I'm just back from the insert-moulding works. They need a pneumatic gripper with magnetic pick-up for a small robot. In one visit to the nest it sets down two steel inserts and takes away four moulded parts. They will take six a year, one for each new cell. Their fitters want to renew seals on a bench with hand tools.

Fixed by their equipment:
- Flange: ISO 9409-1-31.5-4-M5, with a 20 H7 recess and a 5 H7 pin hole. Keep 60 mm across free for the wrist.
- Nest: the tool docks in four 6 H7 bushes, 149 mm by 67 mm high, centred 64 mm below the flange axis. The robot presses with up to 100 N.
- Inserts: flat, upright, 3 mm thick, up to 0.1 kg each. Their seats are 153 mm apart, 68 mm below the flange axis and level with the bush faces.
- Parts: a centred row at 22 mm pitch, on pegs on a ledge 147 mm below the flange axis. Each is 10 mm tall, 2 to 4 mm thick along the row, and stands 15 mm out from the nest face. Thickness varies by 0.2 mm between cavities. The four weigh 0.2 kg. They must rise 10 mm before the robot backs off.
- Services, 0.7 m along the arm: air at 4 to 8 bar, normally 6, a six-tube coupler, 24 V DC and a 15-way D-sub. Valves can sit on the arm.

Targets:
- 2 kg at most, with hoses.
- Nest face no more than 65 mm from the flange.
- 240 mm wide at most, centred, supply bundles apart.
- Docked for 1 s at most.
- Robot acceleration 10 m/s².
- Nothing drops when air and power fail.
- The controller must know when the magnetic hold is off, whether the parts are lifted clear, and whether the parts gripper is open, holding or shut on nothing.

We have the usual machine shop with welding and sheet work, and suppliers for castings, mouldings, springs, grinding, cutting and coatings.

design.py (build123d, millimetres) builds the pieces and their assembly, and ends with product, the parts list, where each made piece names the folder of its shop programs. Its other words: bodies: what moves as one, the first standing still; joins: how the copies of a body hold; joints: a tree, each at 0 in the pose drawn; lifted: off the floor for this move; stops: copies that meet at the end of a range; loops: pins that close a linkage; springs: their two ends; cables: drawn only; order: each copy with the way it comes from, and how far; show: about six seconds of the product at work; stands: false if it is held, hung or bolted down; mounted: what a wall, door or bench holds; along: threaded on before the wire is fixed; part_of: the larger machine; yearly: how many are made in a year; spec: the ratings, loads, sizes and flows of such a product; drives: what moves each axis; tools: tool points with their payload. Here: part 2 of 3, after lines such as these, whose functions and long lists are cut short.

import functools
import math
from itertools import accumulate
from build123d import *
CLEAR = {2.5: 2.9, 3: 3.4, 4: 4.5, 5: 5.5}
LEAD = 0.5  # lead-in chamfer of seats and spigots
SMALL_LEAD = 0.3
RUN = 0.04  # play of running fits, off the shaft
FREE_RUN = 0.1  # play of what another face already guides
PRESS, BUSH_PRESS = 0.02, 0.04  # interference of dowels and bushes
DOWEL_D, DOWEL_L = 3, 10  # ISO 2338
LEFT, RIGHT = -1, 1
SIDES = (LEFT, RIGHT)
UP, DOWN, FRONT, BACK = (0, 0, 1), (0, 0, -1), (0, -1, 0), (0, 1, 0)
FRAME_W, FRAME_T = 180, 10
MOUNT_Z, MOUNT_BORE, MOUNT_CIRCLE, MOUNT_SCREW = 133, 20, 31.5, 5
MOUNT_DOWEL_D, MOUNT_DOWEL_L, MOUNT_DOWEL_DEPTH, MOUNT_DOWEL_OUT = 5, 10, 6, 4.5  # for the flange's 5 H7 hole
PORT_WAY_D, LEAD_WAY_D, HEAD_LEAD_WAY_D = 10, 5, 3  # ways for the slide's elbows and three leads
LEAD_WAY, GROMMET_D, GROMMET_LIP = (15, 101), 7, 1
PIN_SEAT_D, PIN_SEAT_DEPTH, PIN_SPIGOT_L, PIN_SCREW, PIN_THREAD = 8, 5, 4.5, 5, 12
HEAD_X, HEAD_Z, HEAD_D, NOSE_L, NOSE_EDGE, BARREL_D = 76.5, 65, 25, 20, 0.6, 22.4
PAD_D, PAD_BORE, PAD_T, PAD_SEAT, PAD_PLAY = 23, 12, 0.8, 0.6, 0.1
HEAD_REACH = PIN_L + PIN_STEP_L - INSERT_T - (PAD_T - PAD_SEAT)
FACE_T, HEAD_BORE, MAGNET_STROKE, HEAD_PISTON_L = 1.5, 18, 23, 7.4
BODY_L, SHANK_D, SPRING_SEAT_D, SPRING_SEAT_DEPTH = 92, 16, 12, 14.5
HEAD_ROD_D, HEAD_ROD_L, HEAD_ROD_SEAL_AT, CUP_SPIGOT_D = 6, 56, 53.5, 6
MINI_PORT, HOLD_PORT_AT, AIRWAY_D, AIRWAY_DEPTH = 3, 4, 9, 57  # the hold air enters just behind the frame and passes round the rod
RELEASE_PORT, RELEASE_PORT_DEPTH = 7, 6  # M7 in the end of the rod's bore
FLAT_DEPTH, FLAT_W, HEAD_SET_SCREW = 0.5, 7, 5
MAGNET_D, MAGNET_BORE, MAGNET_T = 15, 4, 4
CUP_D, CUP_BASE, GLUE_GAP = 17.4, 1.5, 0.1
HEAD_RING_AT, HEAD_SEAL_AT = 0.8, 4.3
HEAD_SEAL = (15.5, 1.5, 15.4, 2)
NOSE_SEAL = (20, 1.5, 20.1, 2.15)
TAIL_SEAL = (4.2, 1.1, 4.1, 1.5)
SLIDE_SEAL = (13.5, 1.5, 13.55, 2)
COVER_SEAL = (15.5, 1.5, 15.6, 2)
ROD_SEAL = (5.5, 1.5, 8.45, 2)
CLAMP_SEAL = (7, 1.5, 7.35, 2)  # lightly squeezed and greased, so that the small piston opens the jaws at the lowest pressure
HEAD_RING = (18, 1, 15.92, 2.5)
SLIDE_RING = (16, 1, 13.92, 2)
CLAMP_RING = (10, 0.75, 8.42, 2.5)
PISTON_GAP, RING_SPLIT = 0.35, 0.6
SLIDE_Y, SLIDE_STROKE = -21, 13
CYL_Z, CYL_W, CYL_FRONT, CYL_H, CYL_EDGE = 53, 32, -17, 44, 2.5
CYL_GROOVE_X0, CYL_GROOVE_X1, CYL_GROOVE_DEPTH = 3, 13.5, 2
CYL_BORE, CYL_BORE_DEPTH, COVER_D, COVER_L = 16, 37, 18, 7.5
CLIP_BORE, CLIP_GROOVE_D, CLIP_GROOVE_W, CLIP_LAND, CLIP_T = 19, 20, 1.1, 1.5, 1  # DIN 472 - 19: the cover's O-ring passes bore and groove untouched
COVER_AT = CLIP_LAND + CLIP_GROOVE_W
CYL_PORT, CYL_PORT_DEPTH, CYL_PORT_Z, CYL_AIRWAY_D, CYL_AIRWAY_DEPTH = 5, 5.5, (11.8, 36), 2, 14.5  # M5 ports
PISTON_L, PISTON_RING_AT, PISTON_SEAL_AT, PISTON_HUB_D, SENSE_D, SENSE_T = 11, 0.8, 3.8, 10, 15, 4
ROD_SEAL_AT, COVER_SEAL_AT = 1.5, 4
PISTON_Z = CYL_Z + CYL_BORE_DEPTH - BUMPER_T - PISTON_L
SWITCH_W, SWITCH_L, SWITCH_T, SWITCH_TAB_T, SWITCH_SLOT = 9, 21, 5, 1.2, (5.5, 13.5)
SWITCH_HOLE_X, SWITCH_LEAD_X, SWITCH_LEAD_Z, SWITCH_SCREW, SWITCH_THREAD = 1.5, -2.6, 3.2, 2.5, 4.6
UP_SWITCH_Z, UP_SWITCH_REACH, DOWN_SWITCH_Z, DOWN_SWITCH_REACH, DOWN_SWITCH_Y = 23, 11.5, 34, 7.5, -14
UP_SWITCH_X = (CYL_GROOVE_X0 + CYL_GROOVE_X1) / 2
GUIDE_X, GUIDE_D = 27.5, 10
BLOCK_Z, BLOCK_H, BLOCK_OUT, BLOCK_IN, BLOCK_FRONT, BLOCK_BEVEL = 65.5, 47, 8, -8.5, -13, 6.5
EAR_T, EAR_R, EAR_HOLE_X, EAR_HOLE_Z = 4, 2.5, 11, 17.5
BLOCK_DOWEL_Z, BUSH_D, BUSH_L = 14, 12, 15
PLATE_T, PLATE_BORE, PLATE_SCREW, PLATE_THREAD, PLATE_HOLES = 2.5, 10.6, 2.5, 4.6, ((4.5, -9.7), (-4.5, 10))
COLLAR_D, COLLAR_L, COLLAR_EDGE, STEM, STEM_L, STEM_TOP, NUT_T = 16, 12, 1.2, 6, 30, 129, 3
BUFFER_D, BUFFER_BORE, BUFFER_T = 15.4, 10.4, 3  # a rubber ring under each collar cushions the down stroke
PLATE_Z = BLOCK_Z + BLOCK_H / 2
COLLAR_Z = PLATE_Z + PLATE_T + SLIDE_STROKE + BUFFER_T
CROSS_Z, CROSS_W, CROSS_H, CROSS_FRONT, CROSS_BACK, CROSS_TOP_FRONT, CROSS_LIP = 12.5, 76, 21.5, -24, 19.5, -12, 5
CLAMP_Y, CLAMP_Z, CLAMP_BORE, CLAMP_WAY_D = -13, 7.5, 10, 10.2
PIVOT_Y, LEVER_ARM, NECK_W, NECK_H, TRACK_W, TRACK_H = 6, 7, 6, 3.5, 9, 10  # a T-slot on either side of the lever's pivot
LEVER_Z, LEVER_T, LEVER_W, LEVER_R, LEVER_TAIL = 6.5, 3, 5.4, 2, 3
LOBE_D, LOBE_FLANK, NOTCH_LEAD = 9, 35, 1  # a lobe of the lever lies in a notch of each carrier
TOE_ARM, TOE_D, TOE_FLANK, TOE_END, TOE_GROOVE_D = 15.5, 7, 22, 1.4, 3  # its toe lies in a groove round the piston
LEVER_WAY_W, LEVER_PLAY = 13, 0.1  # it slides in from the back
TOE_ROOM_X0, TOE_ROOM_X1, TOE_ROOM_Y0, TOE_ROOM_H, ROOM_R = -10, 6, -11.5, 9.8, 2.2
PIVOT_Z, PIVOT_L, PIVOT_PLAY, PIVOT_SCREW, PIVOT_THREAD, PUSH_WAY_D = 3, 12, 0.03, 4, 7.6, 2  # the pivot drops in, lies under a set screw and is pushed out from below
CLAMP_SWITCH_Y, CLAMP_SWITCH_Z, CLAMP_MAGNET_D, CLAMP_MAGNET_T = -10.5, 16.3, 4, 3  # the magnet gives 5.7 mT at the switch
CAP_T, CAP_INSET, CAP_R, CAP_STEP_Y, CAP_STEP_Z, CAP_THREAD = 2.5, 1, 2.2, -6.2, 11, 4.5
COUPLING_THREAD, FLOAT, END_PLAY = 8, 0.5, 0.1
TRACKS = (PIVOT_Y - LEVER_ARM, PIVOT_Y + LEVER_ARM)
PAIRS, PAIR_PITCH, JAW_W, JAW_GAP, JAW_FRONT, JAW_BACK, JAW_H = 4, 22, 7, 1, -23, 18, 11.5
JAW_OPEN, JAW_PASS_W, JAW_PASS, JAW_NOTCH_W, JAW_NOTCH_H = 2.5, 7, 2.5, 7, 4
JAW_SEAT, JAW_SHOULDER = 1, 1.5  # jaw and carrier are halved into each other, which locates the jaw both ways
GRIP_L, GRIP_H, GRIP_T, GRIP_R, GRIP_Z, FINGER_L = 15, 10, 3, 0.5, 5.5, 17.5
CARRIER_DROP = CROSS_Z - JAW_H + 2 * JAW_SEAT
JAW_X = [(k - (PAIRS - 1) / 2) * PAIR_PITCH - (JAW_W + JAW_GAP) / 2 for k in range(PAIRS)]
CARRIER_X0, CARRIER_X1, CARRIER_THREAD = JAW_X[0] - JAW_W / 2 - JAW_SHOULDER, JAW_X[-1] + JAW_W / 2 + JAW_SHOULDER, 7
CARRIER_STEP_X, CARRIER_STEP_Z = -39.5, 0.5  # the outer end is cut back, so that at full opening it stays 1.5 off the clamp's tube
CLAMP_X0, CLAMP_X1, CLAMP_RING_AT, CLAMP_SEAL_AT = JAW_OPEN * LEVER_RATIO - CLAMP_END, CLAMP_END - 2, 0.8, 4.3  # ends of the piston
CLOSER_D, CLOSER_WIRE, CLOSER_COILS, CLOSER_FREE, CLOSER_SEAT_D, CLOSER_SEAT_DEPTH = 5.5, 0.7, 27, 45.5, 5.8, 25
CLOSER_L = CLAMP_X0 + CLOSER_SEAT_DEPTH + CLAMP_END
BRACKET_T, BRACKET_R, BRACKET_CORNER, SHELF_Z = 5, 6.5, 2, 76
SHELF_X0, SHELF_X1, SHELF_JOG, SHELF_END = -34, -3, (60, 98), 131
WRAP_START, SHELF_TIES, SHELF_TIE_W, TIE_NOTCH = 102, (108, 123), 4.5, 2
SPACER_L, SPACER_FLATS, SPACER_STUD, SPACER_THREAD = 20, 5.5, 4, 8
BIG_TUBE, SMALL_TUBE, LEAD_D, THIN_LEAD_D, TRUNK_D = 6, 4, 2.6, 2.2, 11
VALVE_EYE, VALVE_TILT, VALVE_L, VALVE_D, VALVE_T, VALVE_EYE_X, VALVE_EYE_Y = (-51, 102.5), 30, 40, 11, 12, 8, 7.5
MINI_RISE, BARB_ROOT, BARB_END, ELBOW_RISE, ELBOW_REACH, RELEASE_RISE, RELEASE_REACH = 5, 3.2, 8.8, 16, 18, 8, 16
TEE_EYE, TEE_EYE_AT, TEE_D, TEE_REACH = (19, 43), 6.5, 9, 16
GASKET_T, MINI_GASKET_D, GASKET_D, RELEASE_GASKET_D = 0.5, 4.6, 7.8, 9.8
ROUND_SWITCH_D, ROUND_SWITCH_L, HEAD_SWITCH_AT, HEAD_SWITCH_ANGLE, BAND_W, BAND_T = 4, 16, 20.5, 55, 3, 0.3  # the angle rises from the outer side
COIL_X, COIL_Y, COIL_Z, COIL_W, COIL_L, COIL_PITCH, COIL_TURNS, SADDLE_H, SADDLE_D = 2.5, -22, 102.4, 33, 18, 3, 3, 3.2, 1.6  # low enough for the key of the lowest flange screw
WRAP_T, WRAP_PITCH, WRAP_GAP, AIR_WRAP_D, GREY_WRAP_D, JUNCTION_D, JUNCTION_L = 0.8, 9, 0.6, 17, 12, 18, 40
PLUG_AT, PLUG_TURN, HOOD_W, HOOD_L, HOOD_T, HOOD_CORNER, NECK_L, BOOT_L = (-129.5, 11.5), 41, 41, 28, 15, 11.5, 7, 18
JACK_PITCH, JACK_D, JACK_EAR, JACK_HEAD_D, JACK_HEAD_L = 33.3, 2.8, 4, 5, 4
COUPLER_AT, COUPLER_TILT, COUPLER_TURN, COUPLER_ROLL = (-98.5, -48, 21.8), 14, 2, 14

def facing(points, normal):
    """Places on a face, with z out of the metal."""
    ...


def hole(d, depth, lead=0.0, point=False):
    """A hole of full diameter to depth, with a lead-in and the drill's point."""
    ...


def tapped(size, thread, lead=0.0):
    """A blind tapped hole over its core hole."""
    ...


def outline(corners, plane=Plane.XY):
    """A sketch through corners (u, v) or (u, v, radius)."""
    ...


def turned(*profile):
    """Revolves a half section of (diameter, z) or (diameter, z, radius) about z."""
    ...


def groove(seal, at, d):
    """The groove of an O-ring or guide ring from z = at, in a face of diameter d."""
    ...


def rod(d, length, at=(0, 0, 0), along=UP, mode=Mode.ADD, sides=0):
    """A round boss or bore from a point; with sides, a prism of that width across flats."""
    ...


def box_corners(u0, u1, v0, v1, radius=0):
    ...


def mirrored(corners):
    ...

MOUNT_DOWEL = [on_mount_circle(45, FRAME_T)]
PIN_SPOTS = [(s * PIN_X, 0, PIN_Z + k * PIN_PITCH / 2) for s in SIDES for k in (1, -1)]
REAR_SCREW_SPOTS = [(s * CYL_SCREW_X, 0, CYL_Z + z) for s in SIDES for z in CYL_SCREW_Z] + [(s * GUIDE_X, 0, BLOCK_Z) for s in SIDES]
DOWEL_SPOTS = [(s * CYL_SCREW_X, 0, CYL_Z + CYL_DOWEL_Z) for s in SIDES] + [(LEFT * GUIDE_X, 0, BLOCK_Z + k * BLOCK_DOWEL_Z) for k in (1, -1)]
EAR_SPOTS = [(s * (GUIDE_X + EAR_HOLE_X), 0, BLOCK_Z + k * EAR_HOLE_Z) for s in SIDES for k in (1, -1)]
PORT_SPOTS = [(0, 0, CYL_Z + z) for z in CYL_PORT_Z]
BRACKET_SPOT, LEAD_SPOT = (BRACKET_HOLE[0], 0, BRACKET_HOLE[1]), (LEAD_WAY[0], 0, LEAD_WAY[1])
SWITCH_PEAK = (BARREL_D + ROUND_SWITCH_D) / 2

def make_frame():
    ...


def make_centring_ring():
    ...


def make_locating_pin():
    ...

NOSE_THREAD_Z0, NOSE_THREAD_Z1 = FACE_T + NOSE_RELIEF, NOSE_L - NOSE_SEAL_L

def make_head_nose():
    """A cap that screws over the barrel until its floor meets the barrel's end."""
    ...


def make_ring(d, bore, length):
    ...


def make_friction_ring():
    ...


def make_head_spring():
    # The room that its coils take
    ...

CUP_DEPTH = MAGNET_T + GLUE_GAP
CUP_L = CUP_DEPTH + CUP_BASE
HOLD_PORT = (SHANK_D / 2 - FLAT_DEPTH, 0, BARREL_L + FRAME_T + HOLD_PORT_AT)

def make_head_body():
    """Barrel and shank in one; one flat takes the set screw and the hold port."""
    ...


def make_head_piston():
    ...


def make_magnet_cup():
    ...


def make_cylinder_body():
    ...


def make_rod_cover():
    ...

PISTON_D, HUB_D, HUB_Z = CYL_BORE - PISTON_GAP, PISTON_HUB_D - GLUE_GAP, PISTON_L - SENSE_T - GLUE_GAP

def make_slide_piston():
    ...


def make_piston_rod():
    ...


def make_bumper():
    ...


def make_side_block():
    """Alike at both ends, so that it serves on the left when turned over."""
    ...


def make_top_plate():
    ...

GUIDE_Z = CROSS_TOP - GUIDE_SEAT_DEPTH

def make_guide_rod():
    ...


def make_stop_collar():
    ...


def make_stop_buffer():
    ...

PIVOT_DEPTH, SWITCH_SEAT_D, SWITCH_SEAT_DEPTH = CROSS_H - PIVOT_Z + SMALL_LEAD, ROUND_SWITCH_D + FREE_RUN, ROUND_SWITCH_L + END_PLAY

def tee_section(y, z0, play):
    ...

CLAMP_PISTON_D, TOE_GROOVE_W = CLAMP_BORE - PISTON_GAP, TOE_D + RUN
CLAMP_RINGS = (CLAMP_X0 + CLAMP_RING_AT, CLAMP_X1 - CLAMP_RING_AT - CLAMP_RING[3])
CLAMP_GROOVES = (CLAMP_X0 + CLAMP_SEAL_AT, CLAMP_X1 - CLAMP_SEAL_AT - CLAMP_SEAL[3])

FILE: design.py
def make_clamp_piston():
    with BuildPart() as piston:
        rod(CLAMP_PISTON_D, CLAMP_X1 - CLAMP_X0, (0, 0, CLAMP_X0))
        chamfer(piston.edges().filter_by(GeomType.CIRCLE), SMALL_LEAD)
        for ring_at, seal_at in zip(CLAMP_RINGS, CLAMP_GROOVES):
            groove(CLAMP_RING, ring_at, CLAMP_BORE)
            groove(CLAMP_SEAL, seal_at, CLAMP_BORE)
        groove((0, 0, TOE_GROOVE_D, TOE_GROOVE_W), -TOE_GROOVE_W / 2, CLAMP_BORE)
        with facing([(0, 0, CLAMP_X0)], DOWN):
            hole(CLOSER_SEAT_D, CLOSER_SEAT_DEPTH, SMALL_LEAD)
        with facing([(0, 0, CLAMP_X1)], UP):
            hole(CLAMP_MAGNET_D + GLUE_GAP, CLAMP_MAGNET_T + GLUE_GAP, SMALL_LEAD)
    return piston.part


def make_closing_spring():
    # The room that its coils take
    return make_ring(CLOSER_D, CLOSER_D - 2 * CLOSER_WIRE, CLOSER_L)


CARRIER_TOP, CARRIER_HALF = TRACK_H - RUN, TRACK_W / 2 - 4 * RUN
NOTCH_FLOOR, NOTCH_RUN_OUT = LEVER_Z - 2 * LEVER_PLAY, 7
NOTCH_HALF = [((LOBE_D + RUN) / 2 + out, k * (CARRIER_HALF - NOTCH_LEAD + out)) for k, out in ((-1, NOTCH_RUN_OUT), (-1, 0), (1, 0), (1, NOTCH_RUN_OUT))]
LEVER_NOTCH = NOTCH_HALF + mirrored(NOTCH_HALF)
JAW_SEAT_W, JAW_SEAT_Z = JAW_W + FREE_RUN, JAW_SEAT - CARRIER_DROP  # with room for the jaw's hard anodising


def make_carrier():
    """Drawn as the front one; turned end for end it is the rear one."""
    with BuildPart() as carrier:
        extrude(outline(tee_section(0, -CARRIER_DROP, RUN), Plane.YZ.offset(CARRIER_X0)), CARRIER_X1 - CARRIER_X0)
        extrude(outline(box_corners(CARRIER_X0, CARRIER_STEP_X, CARRIER_STEP_Z, TRACK_H), Plane.XZ), TRACK_W, both=True, mode=Mode.SUBTRACT)
        extrude(outline(LEVER_NOTCH, Plane.XY.offset(NOTCH_FLOOR)), TRACK_H, mode=Mode.SUBTRACT)
        with Locations(*((x, 0, JAW_SEAT_Z) for x in JAW_X)):
            Box(JAW_SEAT_W, TRACK_W, JAW_SEAT, align=(Align.CENTER, Align.CENTER, Align.MAX), mode=Mode.SUBTRACT)
        with facing([(x, 0, JAW_SEAT_Z) for x in JAW_X], DOWN):
            tapped(3, CARRIER_THREAD)
    return carrier.part


def lobe(y, d, flank, front=None, back=None):
    """The right-hand corners of a round lobe whose flanks run into the lever's bar, or end so far in front of or behind its centre."""
    slope, peak = math.tan(math.radians(flank)), d / 2 / math.cos(math.radians(flank))
    ends = [(peak - end * slope, y + k * end) if end else (LEVER_W / 2, y + k * (peak - LEVER_W / 2) / slope, LEVER_R) for k, end in ((-1, front), (1, back))]
    return [ends[0], (peak, y, d / 2), ends[1]]


LEVER_HALF = [*lobe(-TOE_ARM, TOE_D, TOE_FLANK, front=TOE_END), *lobe(-LEVER_ARM, LOBE_D, LOBE_FLANK), *lobe(LEVER_ARM, LOBE_D, LOBE_FLANK, back=LEVER_TAIL)]
LEVER_OUTLINE, LEVER_BORE = LEVER_HALF + mirrored(LEVER_HALF), DOWEL_D + PIVOT_PLAY


def make_lever():
    # The piston swings it by its toe, and it moves the two carriers against each other; of steel that is sold hardened and tempered
    with BuildPart() as lever:
        extrude(outline(LEVER_OUTLINE), LEVER_T)
        with facing([(0, 0, LEVER_T)], UP):
            hole(LEVER_BORE, LEVER_T, SMALL_LEAD)
    return lever.part


def jaw_outline(side):
    """The finger is set back by its pad; the heels behind the pads meet when the jaws are empty."""
    face, root = JAW_W / 2, JAW_FRONT + FINGER_L
    corners = [(-face, JAW_FRONT), (face - GRIP_T, JAW_FRONT), (face - GRIP_T, root, ROOM_R), (face, root), (face, JAW_BACK), (-face, JAW_BACK)]
    return corners if side == LEFT else mirrored(corners)


def make_jaw(side):
    """A groove seats it on its own carrier; a wider one lets the other carrier pass."""
    own, other = TRACKS[::-side]
    with BuildPart() as jaw:
        extrude(outline(jaw_outline(side)), JAW_H)
        for y, width, z0, z1 in ((own, NECK_W, JAW_H - JAW_SEAT, JAW_H), (other, JAW_PASS_W, JAW_H - JAW_PASS, JAW_H), (own, JAW_NOTCH_W, 0, JAW_NOTCH_H)):
            extrude(outline(box_corners(y - width / 2, y + width / 2, z0, z1), Plane.YZ), JAW_W, both=True, mode=Mode.SUBTRACT)
        with facing([(0, own, JAW_H)], UP):
            hole(CLEAR[3], JAW_H)
    return jaw.part


def make_left_jaw():
    return make_jaw(LEFT)


def make_right_jaw():
    return make_jaw(RIGHT)


GRIP_OUTLINE = box_corners(-GRIP_L / 2, GRIP_L / 2, -GRIP_H / 2, GRIP_H / 2, GRIP_R)


def make_jaw_pad():
    with BuildPart() as pad:
        extrude(outline(GRIP_OUTLINE), GRIP_T)
    return pad.part


# ---------------------------------------------------------------- bought parts

def make_cap_screw(size, length):
    """ISO 4762"""
    head, key = {3: (5.5, 2.5), 4: (7, 3)}[size]
    with BuildPart() as screw:
        turned((0, -length), (0.76 * size, -length), (size, 0.12 * size - length), (size, 0), (head, 0), (head, 0.9 * size), (0.9 * head, size), (0, size))
        rod(key, 0.55 * size, (0, 0, size), DOWN, Mode.SUBTRACT, 6)
    return screw.part


def make_button_screw(size, length):
    """ISO 7380"""
    head, height, key = {2.5: (4.7, 1.4, 1.5), 3: (5.7, 1.65, 2), 5: (9.5, 2.75, 3)}[size]
    with BuildPart() as screw:
        with BuildSketch(Plane.XZ):
            with BuildLine():
                rim = Polyline((0.2 * head, height), (0, height), (0, -length), (0.38 * size, -length), (size / 2, 0.12 * size - length), (size / 2, 0), (head / 2, 0), (head / 2, 0.15 * height))
                RadiusArc(rim @ 1, rim @ 0, -0.6 * head)
            make_face()
        revolve(axis=Axis.Z)
        rod(key, 0.6 * height, (0, 0, height), DOWN, Mode.SUBTRACT, 6)
    return screw.part


def make_set_screw(size, length):
    """ISO 4026"""
    with BuildPart() as screw:
        turned((0, -length), (0.76 * size, -length), (size, 0.12 * size - length), (size, 0), (0, 0))
        rod(size / 2, size / 2, (0, 0, 0), DOWN, Mode.SUBTRACT, 6)
    return screw.part


def make_lock_nut():
    """ISO 4035 M6"""
    with BuildPart() as nut:
        turned((STEM, 0), (10, 0), (11.6, 0.6), (11.6, NUT_T - 0.6), (10, NUT_T), (STEM, NUT_T))
        rod(10, NUT_T, mode=Mode.INTERSECT, sides=6)
    return nut.part


def make_dowel(d, length):
    """ISO 2338"""
    with BuildPart() as dowel:
        rod(d, length)
        chamfer(dowel.edges().filter_by(GeomType.CIRCLE), d / 10)
    return dowel.part


def make_o_ring(seal):
    bore, cord = seal[:2]
    with BuildPart() as ring:
        Torus((bore + cord) / 2, cord / 2)
    return ring.part


def make_guide_ring(sizes):
    thick, floor, width = sizes[1:]
    with BuildPart() as ring:
        add(make_ring(floor + 2 * thick, floor, width - END_PLAY))
        with Locations(Location((floor / 2, 0, width / 2), (30, 0, 0))):
            Box(4 * thick, RING_SPLIT, 2 * width, mode=Mode.SUBTRACT)
    return ring.part


def make_spacer():
    with BuildPart() as spacer:
        rod(SPACER_FLATS, SPACER_L, sides=6)
        rod(3, SPACER_STUD, along=DOWN)
        with facing([(0, 0, SPACER_L)], UP):
            hole(3, SPACER_THREAD)
    return spacer.part


def make_circlip():
    """DIN 472 - 19, as it sits in its groove"""
    with BuildPart() as clip:
        with BuildSketch():
            Circle(CLIP_GROOVE_D / 2)
            with Locations((0, 0.5)):
                Circle(8.3, mode=Mode.SUBTRACT)
            with PolarLocations(7.8, 2, 68, 88):
                Circle(1.7)
                Circle(0.8, mode=Mode.SUBTRACT)
            with Locations((0, CLIP_GROOVE_D / 2)):
                Rectangle(3, 8, mode=Mode.SUBTRACT)
        extrude(amount=CLIP_T)
    return clip.part


def make_elbow(thread, thread_l, stem, rise, reach, tube, body, bore, key):
    """A push-in banjo elbow: thread to -z, tube socket to +x, and a hexagon socket on top."""
    top = rise + body / 2 + 1
    with BuildPart() as elbow:
        rod(thread, thread_l + GASKET_T, (0, 0, GASKET_T), DOWN)
        rod(stem, top - GASKET_T, (0, 0, GASKET_T))
        rod(key, 0.65 * key, (0, 0, top), DOWN, Mode.SUBTRACT, 6)
        rod(body, reach - 0.6 * key, (reach, 0, rise), (-1, 0, 0))
        rod(tube, reach - stem / 2, (reach, 0, rise), (-1, 0, 0), Mode.SUBTRACT)
        rod(bore, reach + bore / 2, (reach, 0, rise), (-1, 0, 0), Mode.SUBTRACT)
        rod(0.9 * bore, rise + thread_l, (0, 0, rise), DOWN, Mode.SUBTRACT)
    return elbow.part


def make_barb_elbow():
    """M3 banjo elbow whose barb, along +x, goes into a 4 x 2.5 tube."""
    top = MINI_RISE + 2.6
    with BuildPart() as elbow:
        rod(MINI_PORT, 3 + GASKET_T, (0, 0, GASKET_T), DOWN)
        rod(5.6, top - GASKET_T, (0, 0, GASKET_T))
        rod(2, 1.3, (0, 0, top), DOWN, Mode.SUBTRACT, 6)
        rod(4, BARB_ROOT, (0, 0, MINI_RISE), (1, 0, 0))
        rod(2.5, BARB_END, (0, 0, MINI_RISE), (1, 0, 0))
        with facing([(BARB_END - 1.5, 0, MINI_RISE)], (1, 0, 0)):
            Cone(1.6, 1.3, 3)
        rod(1.6, BARB_END + 0.8, (BARB_END, 0, MINI_RISE), (-1, 0, 0), Mode.SUBTRACT)
        rod(1.5, MINI_RISE + 3, (0, 0, MINI_RISE), DOWN, Mode.SUBTRACT)
    return elbow.part


def make_tee():
    """Push-in tee: run along x, branch to +z, mounting eye along y."""
    eye = (TEE_EYE_AT, -TEE_D / 2, TEE_EYE_AT)
    with BuildPart() as tee:
        rod(TEE_D, 2 * TEE_REACH, (-TEE_REACH, 0, 0), (1, 0, 0))
        rod(TEE_D - 0.2, TEE_REACH)
        rod(6, TEE_D, eye, BACK)
        rod(3.2, TEE_D, eye, BACK, Mode.SUBTRACT)
        for way in (Vector(1, 0, 0), Vector(-1, 0, 0), Vector(UP)):
            rod(SMALL_TUBE, TEE_REACH - 3.5, way * TEE_REACH, -way, Mode.SUBTRACT)
            rod(2.5 - way.Z / 5, TEE_REACH, way * TEE_REACH, -way, Mode.SUBTRACT)
    return tee.part


def make_flow_control():
    """In-line throttle with check valve: tubes along x, needle to +y, mounting eyes along z."""
    with BuildPart() as valve:
        rod(VALVE_D, VALVE_L, (-VALVE_L / 2, 0, 0), (1, 0, 0))
        chamfer(valve.edges().filter_by(GeomType.CIRCLE), 1)
        rod(9, 9, along=BACK)
        with Locations((0, 5, 0)):
            Box(2 * VALVE_EYE_X, 5, 4)
        for s in SIDES:
            rod(6, VALVE_T, (s * VALVE_EYE_X, VALVE_EYE_Y, -VALVE_T / 2))
            rod(3.2, VALVE_T, (s * VALVE_EYE_X, VALVE_EYE_Y, -VALVE_T / 2), mode=Mode.SUBTRACT)
            rod(BIG_TUBE, BIG_TUBE, (s * VALVE_L / 2, 0, 0), (-s, 0, 0), Mode.SUBTRACT)
        rod(3, VALVE_L, (-VALVE_L / 2, 0, 0), (1, 0, 0), Mode.SUBTRACT)
        rod(4, 5, (0, 9, 0), FRONT, Mode.SUBTRACT)
    return valve.part


def make_flow_needle():
    """The throttle's needle with its gland, lock nut and knob."""
    with BuildPart() as needle:
        rod(4, 19, (0, 5, 0), BACK)
        rod(8.5, 4.5, (0, 9, 0), BACK, sides=6)
        rod(7, 2.5, (0, 16, 0), BACK, sides=6)
        rod(7, 5, (0, 21.5, 0), BACK, sides=12)
    return needle.part


def make_slide_switch():
    """Body to -y; lead and slotted fixing tab, by which it is set, to +y."""
    with BuildPart() as switch:
        extrude(outline(box_corners(-SWITCH_W / 2, SWITCH_W / 2, -SWITCH_L, 0, 1)), SWITCH_T)
        chamfer(switch.edges().group_by(Axis.Z)[-1], 0.6)
        extrude(outline(box_corners(SWITCH_HOLE_X - 2.5, SWITCH_HOLE_X + 2.5, -2, SWITCH_SLOT[1] + 2.5, 1)), SWITCH_TAB_T)
        rod(3.4, 4, (SWITCH_LEAD_X, -1, SWITCH_LEAD_Z), BACK)
        with BuildSketch():
            with Locations((SWITCH_HOLE_X, sum(SWITCH_SLOT) / 2)):
                SlotCenterToCenter(SWITCH_SLOT[1] - SWITCH_SLOT[0], CLEAR[SWITCH_SCREW], rotation=90)
        extrude(amount=SWITCH_TAB_T, mode=Mode.SUBTRACT)
    return switch.part


def make_round_switch():
    with BuildPart() as switch:
        rod(ROUND_SWITCH_D, ROUND_SWITCH_L)
        chamfer(switch.edges().filter_by(GeomType.CIRCLE), SMALL_LEAD)
    return switch.part


def loop(circles, grow):
    """The outline round circles (x, y, radius), which are listed anticlockwise."""
    rounds = [(Vector(x, y), r + grow) for x, y, r in circles]
    angles = [math.atan2((q - p).Y, (q - p).X) - math.acos((r0 - r1) / (q - p).length) for (p, r0), (q, r1) in zip(rounds, rounds[1:] + rounds[:1])]

    def rim(k, angle):
        centre, r = rounds[k % len(rounds)]
        return centre + Vector(math.cos(angle), math.sin(angle)) * r

    with BuildSketch() as shape:
        with BuildLine():
            for k, (before, after) in enumerate(zip(angles[-1:] + angles, angles)):
                ThreePointArc(rim(k, before), rim(k, before + (after - before) % math.tau / 2), rim(k, after))
                Line(rim(k, after), rim(k + 1, after))
        make_face()
    return shape.sketch


def make_band(circles, width, thick, head, head_angle=0):
    """A band or cable tie drawn tight round circles, with its head on the last of them."""
    x, y, r = circles[-1]
    with BuildPart() as band:
        extrude(loop(circles, thick), width / 2, both=True)
        with Locations(Pos(x, y) * Rot(Z=head_angle) * Pos(r + head / 2)):
            Box(head, head, width + 1)
        extrude(loop(circles, 0), width, both=True, mode=Mode.SUBTRACT)
    return band.part


def pair(r0, r1, span):
    return [(0, 0, r0), (span, 0, r1)]


def make_tie_mount():
    with BuildPart() as mount:
        extrude(outline(box_corners(-4.5, 4.5, -4.5, 4.5, 1)), 1.2)
        for s in SIDES:
            extrude(outline([(-4, 1), (4, 1), (2, SADDLE_H + SADDLE_D / 2 + 0.05), (-2, SADDLE_H + SADDLE_D / 2 + 0.05)], Plane.YZ.offset(s * 3.4)), 0.9, both=True)
        rod(SADDLE_D, 7, (-3.5, 0, SADDLE_H), (1, 0, 0))
    return mount.part


def make_grommet():
    with BuildPart() as grommet:
        turned((LEAD_D, -GROMMET_LIP), (GROMMET_D, -GROMMET_LIP), (GROMMET_D, 0), (LEAD_WAY_D, 0),
               (LEAD_WAY_D, FRAME_T), (GROMMET_D, FRAME_T), (GROMMET_D, FRAME_T + GROMMET_LIP), (LEAD_D, FRAME_T + GROMMET_LIP))
    return grommet.part


def make_junction():
    with BuildPart() as junction:
        turned((0, 0), (9, 0), (JUNCTION_D - 2, 8), (JUNCTION_D - 2, 12), (JUNCTION_D, 12), (JUNCTION_D, 28), (JUNCTION_D - 2, 28), (JUNCTION_D - 4, JUNCTION_L), (0, JUNCTION_L))
    return junction.part


HOOD_EXIT = Vector((HOOD_CORNER - HOOD_W) / 2, HOOD_CORNER / 2 - HOOD_L, 0)
HOOD_WAY = Vector(-1, -1, 0).normalized()


def make_plug_hood():
    """DA-15 hood with a 45 degree cable entry; it mates towards +y."""
    half = HOOD_W / 2
    with BuildPart() as hood:
        extrude(outline([(-half, 0), (-half, HOOD_CORNER - HOOD_L, 1), (HOOD_CORNER - half, -HOOD_L, 1), (0, -HOOD_L, 3), (half, -14, 3), (half, 0)]), HOOD_T / 2, both=True)
        chamfer(hood.edges().filter_by(Plane.XY), 0.8)
        for s in SIDES:
            with Locations((0, -7, s * HOOD_T / 2)):
                Box(18, 1, 1, mode=Mode.SUBTRACT)
            with facing([(s * 11, -8, HOOD_T / 2)], UP):
                hole(3, 2)
            with Locations((s * half, -JACK_EAR - 3, HOOD_T / 2)):
                Box(14, 6, HOOD_T + JACK_HEAD_D + 1, mode=Mode.SUBTRACT)
            rod(JACK_D, JACK_EAR, (s * JACK_PITCH / 2, 0, 0), FRONT, Mode.SUBTRACT)
        rod(HOOD_T - 3, NECK_L, HOOD_EXIT, HOOD_WAY)
    return hood.part


def make_plug_insert():
    """DA-15 shell and its two jack screws."""
    with BuildPart() as insert:
        extrude(outline(box_corners(-19.6, 19.6, -6.2, 6.2, 1), Plane.XZ), -0.8)
        extrude(outline([(-11.5, -4, 2), (11.5, -4, 2), (12.8, 4, 2), (-12.8, 4, 2)], Plane.XZ), -6)
        extrude(outline([(-11, -3.5, 1.5), (11, -3.5, 1.5), (12.2, 3.5, 1.5), (-12.2, 3.5, 1.5)], Plane.XZ.offset(-1)), -6, mode=Mode.SUBTRACT)
        for x in (s * JACK_PITCH / 2 for s in SIDES):
            rod(JACK_D, JACK_EAR + 5, (x, -JACK_EAR, 0), BACK)
            rod(JACK_HEAD_D, JACK_HEAD_L, (x, -JACK_EAR, 0), FRONT)
            with Locations((x, -JACK_EAR - JACK_HEAD_L, 0)):
                Box(0.8, 2, JACK_HEAD_D, mode=Mode.SUBTRACT)
    return insert.part


def make_plug_sleeve(start, end, d, bore):
    """The cable clamp on the hood's neck, or the boot behind it."""
    with BuildPart() as sleeve:
        rod(d, end - start, HOOD_EXIT + HOOD_WAY * start, HOOD_WAY)
        rod(bore, end - start, HOOD_EXIT + HOOD_WAY * start, HOOD_WAY, Mode.SUBTRACT)
    return sleeve.part


# Each tube's place in the bundle (towards the big pair, to the right of that), its size and its colour
TUBES = {"slide down": (3.25, 3.05, BIG_TUBE, "#1f6fd0"), "slide up": (3.25, -3.05, BIG_TUBE, "#b3201a"),
         "clamp open": (-1.7, 4.65, SMALL_TUBE, "#141414"), "hold": (-4.9, 2.05, SMALL_TUBE, "#b3201a"),
         "release": (-4.9, -2.05, SMALL_TUBE, "#141414"), "clamp shut": (-1.7, -4.65, SMALL_TUBE, "#b3201a")}
FAN = 1.45  # the coupler's ports lie so much wider than the bundle


def make_air_coupler():
    """Plug half of a six-tube multi-connector: tubes enter at z = 2, the lock ring lies to -z."""
    with BuildPart() as coupler:
        extrude(outline(box_corners(-17, 17, -17, 17, 4)), -4)
        turned((0, -4), (32, -4), (32, -6), (35, -6), (37, -7), (37, -16), (35, -17), (0, -17))
        turned((0, 0), (28, 0), (26, 2), (0, 2))
        with GridLocations(26, 26, 2, 2):
            hole(3.4, 4, LEAD)
        with Locations((0, 0, -12)), PolarLocations(19.2, 18):
            Cylinder(1.3, 13, mode=Mode.SUBTRACT)
        for up, right, d, _ in TUBES.values():
            with Locations((FAN * right, FAN * up, 2)):
                hole(d, d + 2)
                hole(d - 1.5, 19)
    return coupler.part


# ---------------------------------------------------------------- tubes, leads and wraps

def swung(v, a, b):
    """v turned as the direction a turns into b."""
    return v - (a + b) * (v.dot(b) / (1 + a.dot(b)))


def run(corners, radius):
    """Points and directions along straight lines with round bends."""
    c = [Vector(p) for p in corners]
    way = [(c[0], (c[1] - c[0]).normalized())]
    for before, corner, after in zip(c, c[1:], c[2:]):
        a, b = (corner - before).normalized(), (after - corner).normalized()
        half = math.radians(a.get_angle(b)) / 2
        back = radius * math.tan(half)
        middle = [(corner + (b - a).normalized() * (radius / math.cos(half) - radius), (a + b).normalized())] if half > 0.4 else []
        way += [(corner - a * back, a), *middle, (corner + b * back, b)]
    way.append((c[-1], (c[-1] - c[-2]).normalized()))
    return [w for w, after in zip(way, way[1:]) if (after[0] - w[0]).length > 0.4] + way[-1:]


def beside(way, offset):
    """A strand that keeps its place beside a way."""
    strand, last = [], way[0][1]
    for point, direction in way:
        offset, last = swung(offset, last, direction), direction
        strand.append((point + offset, direction))
    return strand


def between(table, s):
    """Reads a table of (length along the bundle, value), with smooth steps."""
    for (s0, v0), (s1, v1) in zip(table, table[1:]):
        if s <= s1:
            t = max(s - s0, 0) / (s1 - s0)
            return v0 + (v1 - v0) * t * t * (3 - 2 * t)
    return table[-1][1]


def station(path, s, roll=0.0):
    """Point, direction, up and right at the length s along a bundle."""
    point, along = path.position_at(s / path.length), path.tangent_at(s / path.length)
    right = along.cross(Vector(UP)).normalized()
    up, a = right.cross(along), math.radians(roll)
    return point, along, up * math.cos(a) + right * math.sin(a), right * math.cos(a) - up * math.sin(a)


def strand(path, s0, s1, up=0.0, right=0.0, rolls=((0, 0), (1, 0)), step=35):
    def place(s):
        point, _, u, r = station(path, s, between(rolls, s))
        return point + u * up + r * right
    count, end = max(round((s1 - s0) / step), 1), path.length
    spots = [s0 + (s1 - s0) * k / count for k in range(count + 1)]
    return [(place(s), (place(min(s + 0.5, end)) - place(max(s - 0.5, 0))).normalized()) for s in spots]


def make_wrap(path, sizes, gaps):
    """Spiral wrap: a band wound along the bundle, turn by turn."""
    steps = 8
    turns = int(path.length / WRAP_PITCH) - 1
    stations = [station(path, WRAP_PITCH * k / steps) for k in range(steps * (turns + 1) + 1)]

    def corner(k, later, inside):
        """A corner of the band's section at step k, and its rate of change."""
        a, s = math.tau * k / steps, WRAP_PITCH * k / steps
        point, along, up, right = stations[k + later * steps]
        radius = between(sizes, s + later * WRAP_PITCH) / 2 - inside * WRAP_T
        return (point - along * (later * between(gaps, s)) + (up * math.cos(a) + right * math.sin(a)) * radius,
                (along * WRAP_PITCH + (right * math.cos(a) - up * math.sin(a)) * (math.tau * radius)) / steps)

    rails = [[corner(k, *which) for k in range(steps * turns + 1)] for which in ((0, 0), (1, 0), (1, 1), (0, 1))]
    faces = [Face.make_surface_from_curves(Edge.make_line(rails[0][k][0], rails[1][k][0]), Edge.make_line(rails[3][k][0], rails[2][k][0])) for k in (0, -1)]
    for k in range(0, steps * turns, steps):
        edges = [Edge.make_spline([p for p, _ in rail[k:k + steps + 1]], [rail[k][1], rail[k + steps][1]], parameters=list(range(steps + 1)), scale=False) for rail in rails]
        faces += [Face.make_surface_from_curves(a, b) for a, b in zip(edges, edges[1:] + edges[:1])]
    with BuildPart() as wrap:
        band = Solid(Shell(faces))
        add(band if band.volume > 0 else Solid(band.wrapped.Reversed()), clean=False)
    return wrap.part


PLUG_PLACE = Location((*PLUG_AT, HOOD_T / 2), (0, 0, PLUG_TURN))
COUPLER_PLACE = Pos(COUPLER_AT) * Rot(Z=COUPLER_TURN) * Rot(X=90 - COUPLER_TILT) * Rot(Z=-COUPLER_ROLL)


def spot(place, *point):
    return (place * Pos(*point)).position


def heading(place, *way):
    return spot(place, *way) - place.position


def bundle_path(x, d, points, end):
    """Straight along the shelf, and from there in a free curve."""
    start, free = (Vector(x, y, SHELF_Z + BRACKET_T + d / 2 + WRAP_PLAY) for y in (WRAP_START, SHELF_END))
    points = [free, *(Vector(p) for p in points)]
    lengths = accumulate(((b - a).length for a, b in zip(points, points[1:])), initial=0)
    return Wire([Edge.make_line(start, free), Edge.make_spline(points, [Vector(BACK), end], parameters=list(lengths), scale=False)])


WRAP_PLAY, TIE_PLAY = 0.1, 0.2
AIR_X, GREY_X = SHELF_X1 - AIR_WRAP_D / 2, SHELF_X1 - AIR_WRAP_D - GREY_WRAP_D / 2 - 2 * WRAP_PLAY
AIR_PATH = bundle_path(AIR_X, AIR_WRAP_D, [(12, 166, 84), (55, 182, 86), (117, 183, 83), (177, 158, 65), (223, 80, 38), (225, -15, 18), (182, -112, 13), (138, -162, 10), (80, -189, 17),
                                           (18, -200, 26), (-43, -182, 29), (-81, -126, 30), spot(COUPLER_PLACE, 0, 0, 22)], heading(COUPLER_PLACE, DOWN))
GREY_PATH = bundle_path(GREY_X, GREY_WRAP_D, [(-12, 166, 91), (18, 187, 95), (70, 203, 99), (125, 205, 96), (181, 180, 76), (233, 116, 50), (249, -18, 21), (212, -113, 14), (168, -165, 8), (98, -212, 7.6),
                                              (35, -213, 7.5), (-20, -178, 7.5), (-81.5, -134, 7.5), (-116.5, -73, 7.5), spot(PLUG_PLACE, HOOD_EXIT + HOOD_WAY * BOOT_L)], heading(PLUG_PLACE, -HOOD_WAY))
AIR_ROLL = ((0, -60), (140, 125), (330, 105), (600, -30), (800, -20), (AIR_PATH.length, COUPLER_ROLL))
JUNCTION_AT, BUNDLE_TIE_AT = 135, 104
LEAD_TIE_AT, TAB_TIE_AT, LOOP_TIE_AT, BRANCH_TIE_AT = Vector(20, -38.5, 95), Vector(-19, 69, 98), Vector(-97, 38, 48), Vector(46, 36, 33)
# Behind the left window the lines of that side run in one bunch: y, z and diameter of each
BUNCH_X, BUNCH = -51, {"slide down": (27, 16, BIG_TUBE), "slide up": (32.5, 19.5, BIG_TUBE), "release": (30.3, 24.7, SMALL_TUBE), "lead": (31, 28, THIN_LEAD_D), "hold": (27.3, 21.7, SMALL_TUBE)}
AIR_SIZES = ((40, AIR_WRAP_D), (120, AIR_WRAP_D + 2), (330, AIR_WRAP_D + 2), (450, AIR_WRAP_D))
GREY_SIZES = ((50, GREY_WRAP_D), (JUNCTION_AT, JUNCTION_D + 2), (JUNCTION_AT + JUNCTION_L, JUNCTION_D + 2), (330, 17), (520, 14.5))
GREY_GAPS = ((JUNCTION_AT - 20, WRAP_GAP), (JUNCTION_AT, 3), (JUNCTION_AT + 25, 3), (JUNCTION_AT + 50, WRAP_GAP))


# ---------------------------------------------------------------- places

def on(point, z_dir, x_dir=None):
    return Plane(point, x_dir=x_dir, z_dir=z_dir).location


def in_head(side, s):
    return on((side * HEAD_X, s - HEAD_REACH, HEAD_Z), BACK, (side, 0, 0))


def in_groove(seal, at):
    return Pos(Z=at + seal[3] / 2)


def hold_port(side):
    return on((side * (HEAD_X + HOLD_PORT[0]), FRAME_T + HOLD_PORT_AT, HEAD_Z), (side, 0, 0), DOWN)


def release_port(side):
    return on((side * HEAD_X, FACE_T + BODY_L - HEAD_REACH, HEAD_Z), BACK, DOWN)


def head_switch(side):
    return in_head(side, HEAD_SWITCH_AT) * Rot(Z=-side * HEAD_SWITCH_ANGLE)


def side_block(side):
    return Location((side * GUIDE_X, SLIDE_Y, BLOCK_Z), (0, 90 - 90 * side, 0))


def on_guide(side, z):
    return Pos(side * GUIDE_X, SLIDE_Y, z)


def clamp_port(side):
    return on((side * (CROSS_W / 2 + CAP_T), SLIDE_Y + CLAMP_Y, CROSS_Z + CLAMP_Z), (side, 0, 0), BACK)


CYLINDER, CROSS = Pos(0, SLIDE_Y, CYL_Z), Pos(0, SLIDE_Y, CROSS_Z)
PISTON = Pos(0, SLIDE_Y, PISTON_Z)
CLAMP_AXIS = CROSS * Location((0, CLAMP_Y, CLAMP_Z), (0, 90, 0))
CLAMP_SWITCH = CROSS * on((CROSS_W / 2 - SWITCH_SEAT_DEPTH, CLAMP_SWITCH_Y, CLAMP_SWITCH_Z), (1, 0, 0))
HEAD_PISTON_AT, VALVE_Y = FACE_T + CUP_L, FRAME_T + BRACKET_T + SPACER_L
UP_SWITCH = CYLINDER * on((UP_SWITCH_X, CYL_FRONT + CYL_GROOVE_DEPTH, UP_SWITCH_Z), FRONT, (-1, 0, 0))
DOWN_SWITCH = CYLINDER * on((CYL_W / 2, DOWN_SWITCH_Y, DOWN_SWITCH_Z), (1, 0, 0), BACK)
VALVES = [on((VALVE_EYE[0], VALVE_Y + (k + 0.5) * VALVE_T, VALVE_EYE[1]), FRONT, (1, 0, 0)) * Rot(Z=VALVE_TILT) * Pos(-VALVE_EYE_X, -VALVE_EYE_Y) for k in range(2)]
ELBOWS = [on(PORT_SPOTS[0], BACK, DOWN), on(PORT_SPOTS[1], BACK, (1, 0, 0))]
TEES = {name: Pos(TEE_EYE[0] - TEE_EYE_AT, FRAME_T + SPACER_L + (k + 0.5) * TEE_D, TEE_EYE[1] - TEE_EYE_AT) for k, name in enumerate(("hold", "release"))}


# ---------------------------------------------------------------- lines

def mouth(place, *point):
    """Where a tube leaves a fitting whose socket points along its x."""
    return spot(place, *point), heading(place, math.copysign(1, point[0]), 0, 0)


def barb(place):
    return mouth(place, BARB_ROOT, 0, MINI_RISE)


def laid(start, corners, end, radius, straight=None):
    """A way that leaves one mouth and enters another, each after a straight length."""
    out, into = straight or (radius, radius)
    return run([start[0], start[0] + start[1] * out, *corners, end[0] + end[1] * into, end[0]], radius)


def into_bundle(start, corners, bundle, radius, straight):
    return laid(start, corners, (bundle[0][0], -bundle[0][1]), radius, straight)[:-1] + bundle


def tube_in_bundle(name):
    """From the wrap's end on the shelf to the coupler."""
    up, right = TUBES[name][:2]
    port = spot(COUPLER_PLACE, FAN * right, FAN * up, 2)
    return strand(AIR_PATH, 0, AIR_PATH.length, up, right, AIR_ROLL, 25) + [(port, heading(COUPLER_PLACE, DOWN))]


def supply(name, start, corners, straight):
    return into_bundle(start, corners, tube_in_bundle(name), 3 * TUBES[name][2], straight)


def bunched(name, x0, x1):
    return [(x, *BUNCH[name][:2]) for x in (x0, x1)]


def slide_supplies():
    """From the flow controls to the coupler."""
    return [supply(name, mouth(valve, VALVE_L / 2, 0, 0), corners, straight) for name, valve, corners, straight in (
        ("slide up", VALVES[0], [(-18, 66, 98.5)], (20.5, 8)), ("slide down", VALVES[1], [], (17, 6)))]


def slide_loops():
    """From the flow controls round the left head to the cylinder."""
    low, high = (mouth(elbow, ELBOW_REACH, 0, ELBOW_RISE) for elbow in ELBOWS)
    return [laid(mouth(valve, -VALVE_L / 2, 0, 0), corners, port, 3 * BIG_TUBE, straight) for valve, port, corners, straight in (
        (VALVES[0], low, bunched("slide up", -92, -36), (34, 20)), (VALVES[1], high, [(-95, 39, 9), *bunched("slide down", -65, -44), (37, 27, 12)], (34, 19)))]


def head_branches(name):
    """From a tee to the left and to the right head."""
    tee = TEES[name]
    x, y, _ = tee.position
    left, right = (barb(hold_port(s)) if name == "hold" else mouth(release_port(s), RELEASE_REACH, 0, RELEASE_RISE) for s in SIDES)
    level, dip, fall = (22, 8, 13) if name == "hold" else (30, 3, 17)
    return [laid(mouth(tee, -TEE_REACH, 0, 0), bunched(name, -44, -64), left, 3 * SMALL_TUBE, (12, left[0].Z - level)),
            laid(mouth(tee, TEE_REACH, 0, 0), [(x + TEE_REACH + fall + 13, y, dip)], right, 3 * SMALL_TUBE, (fall, right[0].Z - dip))]


def lead_in_bundle(k):
    """From the grey wrap's end on the shelf to the junction."""
    a = math.tau * k / 5
    return strand(GREY_PATH, 0, JUNCTION_AT, LEAD_D * math.cos(a), LEAD_D * math.sin(a), step=20)

def lead(k, start, corners, straight):
    return into_bundle(start, corners, lead_in_bundle(k), 3.2 * LEAD_D, straight)


def switch_lead(place):
    return spot(place, SWITCH_LEAD_X, 3, SWITCH_LEAD_Z), heading(place, BACK)


def head_lead(side):
    return spot(head_switch(side), SWITCH_PEAK, 0, ROUND_SWITCH_L), Vector(BACK)


def coil_corners():
    x0, x1, y1 = COIL_X - COIL_W / 2 - 1, COIL_X + COIL_W / 2 - 1, COIL_Y + COIL_L
    return [(x, y, COIL_Z + COIL_PITCH * (turn + rise)) for turn in range(COIL_TURNS) for x, y, rise in ((x0, COIL_Y, 0), (x0, y1, 0.3), (x1, y1, 0.7), (x1, COIL_Y, 1))]


def cable(d, finish, way, moving=()):
    """moving: its first points, which go with the carriage."""
    return {"d": d, "finish": finish, "through": [[b, [round(v, 2) for v in p], [round(v, 3) for v in t]] for b, part in (("carriage", moving), ("frame", way)) for p, t in part]}


def air_lines():
    lines = []

    def line(name, way, moving=(), colour=None):
        lines.append(cable(TUBES[name][2], f"{colour or TUBES[name][3]} plastic", way, moving))

    for name, *ways in zip(("slide up", "slide down"), slide_supplies(), slide_loops()):
        for way in ways:
            line(name, way)
    for name, straight in (("hold", (33, 18)), ("release", (28, 10))):
        line(name, supply(name, (spot(TEES[name], 0, 0, TEE_REACH), Vector(UP)), [], straight))
        for way in head_branches(name):
            line(name, way, colour="#141414")
    # The clamp's tubes pass over the carriers' ends and under the frame, with slack behind it for the slide's stroke.
    for name, side, corners, straight in (("clamp shut", LEFT, [(-8, 60, 26), (-8, 60, 85)], (16, 18)), ("clamp open", RIGHT, [(14, 72, 36), (6, 78, 93.5)], (16, 8))):
        point, way = barb(clamp_port(side))
        start, under = (Vector(side * 47, 52, 5), Vector(BACK)), (Vector(side * 46, 12, 10.5), Vector(0, 1, -0.45).normalized())
        line(name, supply(name, start, corners, straight), [(point, way), (point + way * 8, way), under])
    return lines


def switch_ways():
    top = COIL_Z + COIL_PITCH * COIL_TURNS
    over_frame = [(-9, COIL_Y, top), (-20, -8, 115), (-33, 3, 116), (-39, 17, 117), (-40, 33, 117), (-35, 50, 116), (-29, 66, 110)]
    return [lead(0, switch_lead(UP_SWITCH), [(26.5, -43, 58), (21.3, -41, 99), (12, -39, 103), (12.5, COIL_Y, COIL_Z), *coil_corners(), *over_frame], (15, 9)),
            lead(2, switch_lead(DOWN_SWITCH), [(21.5, -40.5, 105), (18.5, -26, LEAD_WAY[1]), (LEAD_WAY[0], -13, LEAD_WAY[1]), (LEAD_WAY[0], 22, LEAD_WAY[1]), (-6, 38, 94), (-24, 60, 86)], (1.5, 12))]


def leads():
    trunk = strand(GREY_PATH, JUNCTION_AT + JUNCTION_L, GREY_PATH.length) + [(spot(PLUG_PLACE, HOOD_EXIT + HOOD_WAY * NECK_L), heading(PLUG_PLACE, -HOOD_WAY))]
    heads = [lead(4, head_lead(LEFT), [(-89, 27, 62), (-84, 29, 34), *bunched("lead", -62, -42), (-30, 44, 48), (-46, 58, 66), (-46, 62, 88)], (28, 22)),
             lead(1, head_lead(RIGHT), [(62, 26, 81), (38, 28, 81), (22, 40, 93), (-4, 44, 95), (-22, 62, 90)], (28, 12))]
    out = spot(CLAMP_SWITCH, 0, 0, ROUND_SWITCH_L)
    clamp = lead(3, (Vector(51, 8, 9), Vector(BACK)), [(-38, 82, 50), (-40, 76, 86)], (64, 10))
    return [*(cable(LEAD_D, "#c4c3ae plastic", way) for way in switch_ways()), *(cable(THIN_LEAD_D, "#141414 plastic", way) for way in heads),
            cable(THIN_LEAD_D, "#141414 plastic", clamp, run([out, out + (12, 0, 0), out + (12, 14, -5)], 3.2 * THIN_LEAD_D)), cable(TRUNK_D, "#3c4444 plastic", trunk)]


def passing(way, point):
    """Where a way comes nearest to a point, and its direction there."""
    k = min(range(len(way) - 1), key=lambda i: Edge.make_line(way[i][0], way[i + 1][0]).distance_to(point))
    curve = Edge.make_spline([way[k][0], way[k + 1][0]], [way[k][1], way[k + 1][1]])
    near = curve.closest_points(point)[0]
    return near, curve.tangent_at(near)


def tie_round(ways, at, d, width, head_angle=0):
    """A cable tie round two lines, in its place."""
    one = passing(ways[0], at)
    other = passing(ways[1], one[0])
    across, along = (other[0] - one[0]).normalized(), one[1] + other[1] * math.copysign(1, one[1].dot(other[1]))
    return on(one[0], along - across * along.dot(across), across), make_band(pair(d / 2 + TIE_PLAY, d / 2 + TIE_PLAY, (other[0] - one[0]).length), width, 0.8, width, head_angle)


def make_bunch_tie():
    return make_band([(y, z, d / 2) for y, z, d in (BUNCH[name] for name in ("hold", "slide down", "slide up", "lead"))], 3, 0.8, 3, 60)


def bundle_tie():
    """Its place, and the two wraps that it binds."""
    grey, along = station(GREY_PATH, BUNDLE_TIE_AT)[:2]
    air = AIR_PATH.closest_points(grey)[0]
    across = (grey - air).normalized()
    return on(air, along - across * along.dot(across), across), pair(*(between(sizes, BUNDLE_TIE_AT) / 2 + TIE_PLAY for sizes in (AIR_SIZES, GREY_SIZES)), (grey - air).length)


def make_end_tie():
    """It draws both wraps down on the shelf, and lies in the shelf's notches."""
    wraps = [(x, BRACKET_T + d / 2 + WRAP_PLAY, d / 2 + WRAP_PLAY) for x, d in ((AIR_X, AIR_WRAP_D), (GREY_X, GREY_WRAP_D))]
    return make_band([(SHELF_X0 + TIE_NOTCH, 0, WRAP_PLAY), (SHELF_X1 - TIE_NOTCH, 0, WRAP_PLAY), *wraps], SHELF_TIE_W, 1, 4.5, 140)


if __name__ == "__main__":
    pin, nose, pad, body, head_piston, cup, spring = make_locating_pin(), make_head_nose(), make_friction_ring(), make_head_body(), make_head_piston(), make_magnet_cup(), make_head_spring()
    block, plate, guide, collar, buffer, bumper, carrier = make_side_block(), make_top_plate(), make_guide_rod(), make_stop_collar(), make_stop_buffer(), make_bumper(), make_carrier()
    left_jaw, right_jaw, jaw_pad = make_left_jaw(), make_right_jaw(), make_jaw_pad()
    magnet, bush = make_ring(MAGNET_D, MAGNET_BORE, MAGNET_T), make_ring(BUSH_D + BUSH_PRESS, GUIDE_D, BUSH_L)
    ring, split_ring = functools.cache(make_o_ring), functools.cache(make_guide_ring)
    cap_screw, button, set_screw, dowel = map(functools.cache, (make_cap_screw, make_button_screw, make_set_screw, make_dowel))
    mini, elbow = make_barb_elbow(), make_elbow(CYL_PORT, 4, 9, ELBOW_RISE, ELBOW_REACH, BIG_TUBE, 10, 2.6, 4)
    release_elbow = make_elbow(RELEASE_PORT, 4.5, 10, RELEASE_RISE, RELEASE_REACH, SMALL_TUBE, 9, 2.5, 4)
    mini_gasket, gasket, release_gasket = (make_ring(d, bore, GASKET_T) for d, bore in ((MINI_GASKET_D, MINI_PORT), (GASKET_D, CYL_PORT), (RELEASE_GASKET_D, RELEASE_PORT)))
    valve, needle, tee, spacer, switch, sensor, nut = make_flow_control(), make_flow_needle(), make_tee(), make_spacer(), make_slide_switch(), make_round_switch(), make_lock_nut()
    band, end_tie = make_band(pair(BARREL_D / 2, ROUND_SWITCH_D / 2, SWITCH_PEAK), BAND_W, BAND_T, 2.5), make_end_tie()
    coil_tie = make_band(pair(SADDLE_D / 2, LEAD_D / 2 + 0.3, COIL_Z + COIL_PITCH * COIL_TURNS - CYL_Z - CYL_H - SADDLE_H), 4, 0.9, 3.5, -90)
    tie_place, tie_circles = bundle_tie()
    tube_tie_place, tube_tie = tie_round(slide_loops(), LOOP_TIE_AT, BIG_TUBE, 3)
    tab_tie_place, tab_tie = tie_round(slide_supplies(), TAB_TIE_AT, BIG_TUBE, 3, -80)
    branch_tie_place, branch_tie = tie_round([head_branches(name)[1] for name in TEES], BRANCH_TIE_AT, SMALL_TUBE, 2.5)
    lead_tie_place, lead_tie = tie_round(switch_ways()[::-1], LEAD_TIE_AT, LEAD_D, 2.5)
    junction_ends = [station(GREY_PATH, JUNCTION_AT + s)[0] for s in (0, JUNCTION_L)]
    assembly = Compound(children=[
        Location() * make_frame(),  # Frame-1
        on((0, FRAME_T, MOUNT_Z), BACK) * make_centring_ring(),  # Centring ring-1
        on(Vector(MOUNT_DOWEL[0]) + (0, MOUNT_DOWEL_OUT, 0), FRONT) * dowel(MOUNT_DOWEL_D, MOUNT_DOWEL_L),  # Mount dowel-1
        *[on(p, FRONT) * pin for p in PIN_SPOTS],  # Locating pin
        *[on((x, FRAME_T, z), BACK) * button(PIN_SCREW, 16) for x, _, z in PIN_SPOTS],  # Pin screw
        *[on((x, DOWEL_L / 2, z), FRONT) * dowel(DOWEL_D, DOWEL_L) for x, _, z in DOWEL_SPOTS],  # Dowel
        on(LEAD_SPOT, BACK) * make_grommet(),  # Grommet-1
        *[in_head(s, 0) * nose for s in SIDES],  # Head nose
        *[in_head(s, PAD_SEAT - PAD_T) * pad for s in SIDES],  # Friction ring
        *[in_head(s, FACE_T) * body for s in SIDES],  # Head body
        *[in_head(s, NOSE_THREAD_Z1) * in_groove(NOSE_SEAL, 0) * ring(NOSE_SEAL) for s in SIDES],  # Nose seal
        *[in_head(s, HEAD_PISTON_AT) * head_piston for s in SIDES],  # Head piston
        *[in_head(s, FACE_T) * cup for s in SIDES],  # Magnet cup
        *[in_head(s, FACE_T + CUP_DEPTH - MAGNET_T) * magnet for s in SIDES],  # Holding magnet
        *[in_head(s, HEAD_PISTON_AT) * in_groove(HEAD_SEAL, HEAD_SEAL_AT) * ring(HEAD_SEAL) for s in SIDES],  # Head piston seal
        *[in_head(s, HEAD_PISTON_AT + HEAD_RING_AT) * split_ring(HEAD_RING) for s in SIDES],  # Head guide ring
        *[in_head(s, HEAD_PISTON_AT) * in_groove(TAIL_SEAL, HEAD_ROD_SEAL_AT) * ring(TAIL_SEAL) for s in SIDES],  # Tail seal
        *[in_head(s, HEAD_PISTON_AT + HEAD_PISTON_L) * spring for s in SIDES],  # Head spring
        *[on((s * (HEAD_X + HOLD_PORT[0] + 6), FRAME_T / 2, HEAD_Z), (s, 0, 0)) * set_screw(HEAD_SET_SCREW, 6) for s in SIDES],  # Head set screw
        *[hold_port(s) * mini for s in SIDES],  # Head elbow
        *[hold_port(s) * mini_gasket for s in SIDES],  # Head gasket
        *[release_port(s) * release_elbow for s in SIDES],  # Release elbow
        *[release_port(s) * release_gasket for s in SIDES],  # Release gasket
        *[head_switch(s) * Pos(SWITCH_PEAK) * sensor for s in SIDES],  # Head switch
        *[head_switch(s) * Pos(Z=BAND_W) * band for s in SIDES],  # Switch band
        CYLINDER * make_cylinder_body(),  # Cylinder body-1
        CYLINDER * Pos(Z=COVER_AT) * make_rod_cover(),  # Rod cover-1
        CYLINDER * in_groove(COVER_SEAL, COVER_AT + COVER_SEAL_AT) * ring(COVER_SEAL),  # Cover seal-1
        CYLINDER * in_groove(ROD_SEAL, COVER_AT + ROD_SEAL_AT) * ring(ROD_SEAL),  # Rod seal-1
        CYLINDER * Pos(Z=COVER_AT - CLIP_T) * make_circlip(),  # Circlip-1
        CYLINDER * Pos(Z=COVER_AT + COVER_L) * bumper,  # Bumper-1
        PISTON * Pos(Z=PISTON_L) * bumper,  # Bumper-2
        PISTON * make_slide_piston(),  # Slide piston-1
        PISTON * in_groove(SLIDE_SEAL, PISTON_SEAL_AT) * ring(SLIDE_SEAL),  # Slide piston seal-1
        PISTON * Pos(Z=PISTON_RING_AT) * split_ring(SLIDE_RING),  # Slide guide ring-1
        PISTON * Pos(Z=HUB_Z) * make_ring(SENSE_D, PISTON_HUB_D, SENSE_T),  # Sensing magnet-1
        CROSS * Pos(Z=CROSS_H) * make_piston_rod(),  # Piston rod-1
        *[place * switch for place in (UP_SWITCH, DOWN_SWITCH)],  # Slide switch
        *[place * Pos(SWITCH_HOLE_X, reach, SWITCH_TAB_T) * button(SWITCH_SCREW, 5) for place, reach in ((UP_SWITCH, UP_SWITCH_REACH), (DOWN_SWITCH, DOWN_SWITCH_REACH))],  # Switch screw
        *[place * elbow for place in ELBOWS],  # Slide elbow
        *[place * gasket for place in ELBOWS],  # Slide gasket
        *[on((x, FRAME_T, z), BACK) * cap_screw(4, 16) for x, _, z in REAR_SCREW_SPOTS],  # Rear screw
        *[side_block(s) * block for s in SIDES],  # Side block
        *[on((x, -EAR_T, z), FRONT) * cap_screw(3, 12) for x, _, z in EAR_SPOTS],  # Ear screw
        *[on_guide(s, z) * bush for s in SIDES for z in (PLATE_Z - BUSH_L, PLATE_Z - BLOCK_H)],  # Guide bush
        *[on_guide(s, PLATE_Z + PLATE_T / 2) * Rot(Y=90 - 90 * s) * Pos(Z=-PLATE_T / 2) * plate for s in SIDES],  # Top plate
        *[on_guide(s, PLATE_Z + PLATE_T) * Pos(s * x, y) * button(PLATE_SCREW, 6) for s in SIDES for x, y in PLATE_HOLES],  # Plate screw
        *[on_guide(s, GUIDE_Z) * guide for s in SIDES],  # Guide rod
        *[on_guide(s, STEM_TOP) * set_screw(STEM, STEM_L) for s in SIDES],  # Stem
        *[on_guide(s, COLLAR_Z) * collar for s in SIDES],  # Stop collar
        *[on_guide(s, COLLAR_Z - BUFFER_T) * buffer for s in SIDES],  # Stop buffer
        *[on_guide(s, COLLAR_Z + COLLAR_L) * nut for s in SIDES],  # Lock nut
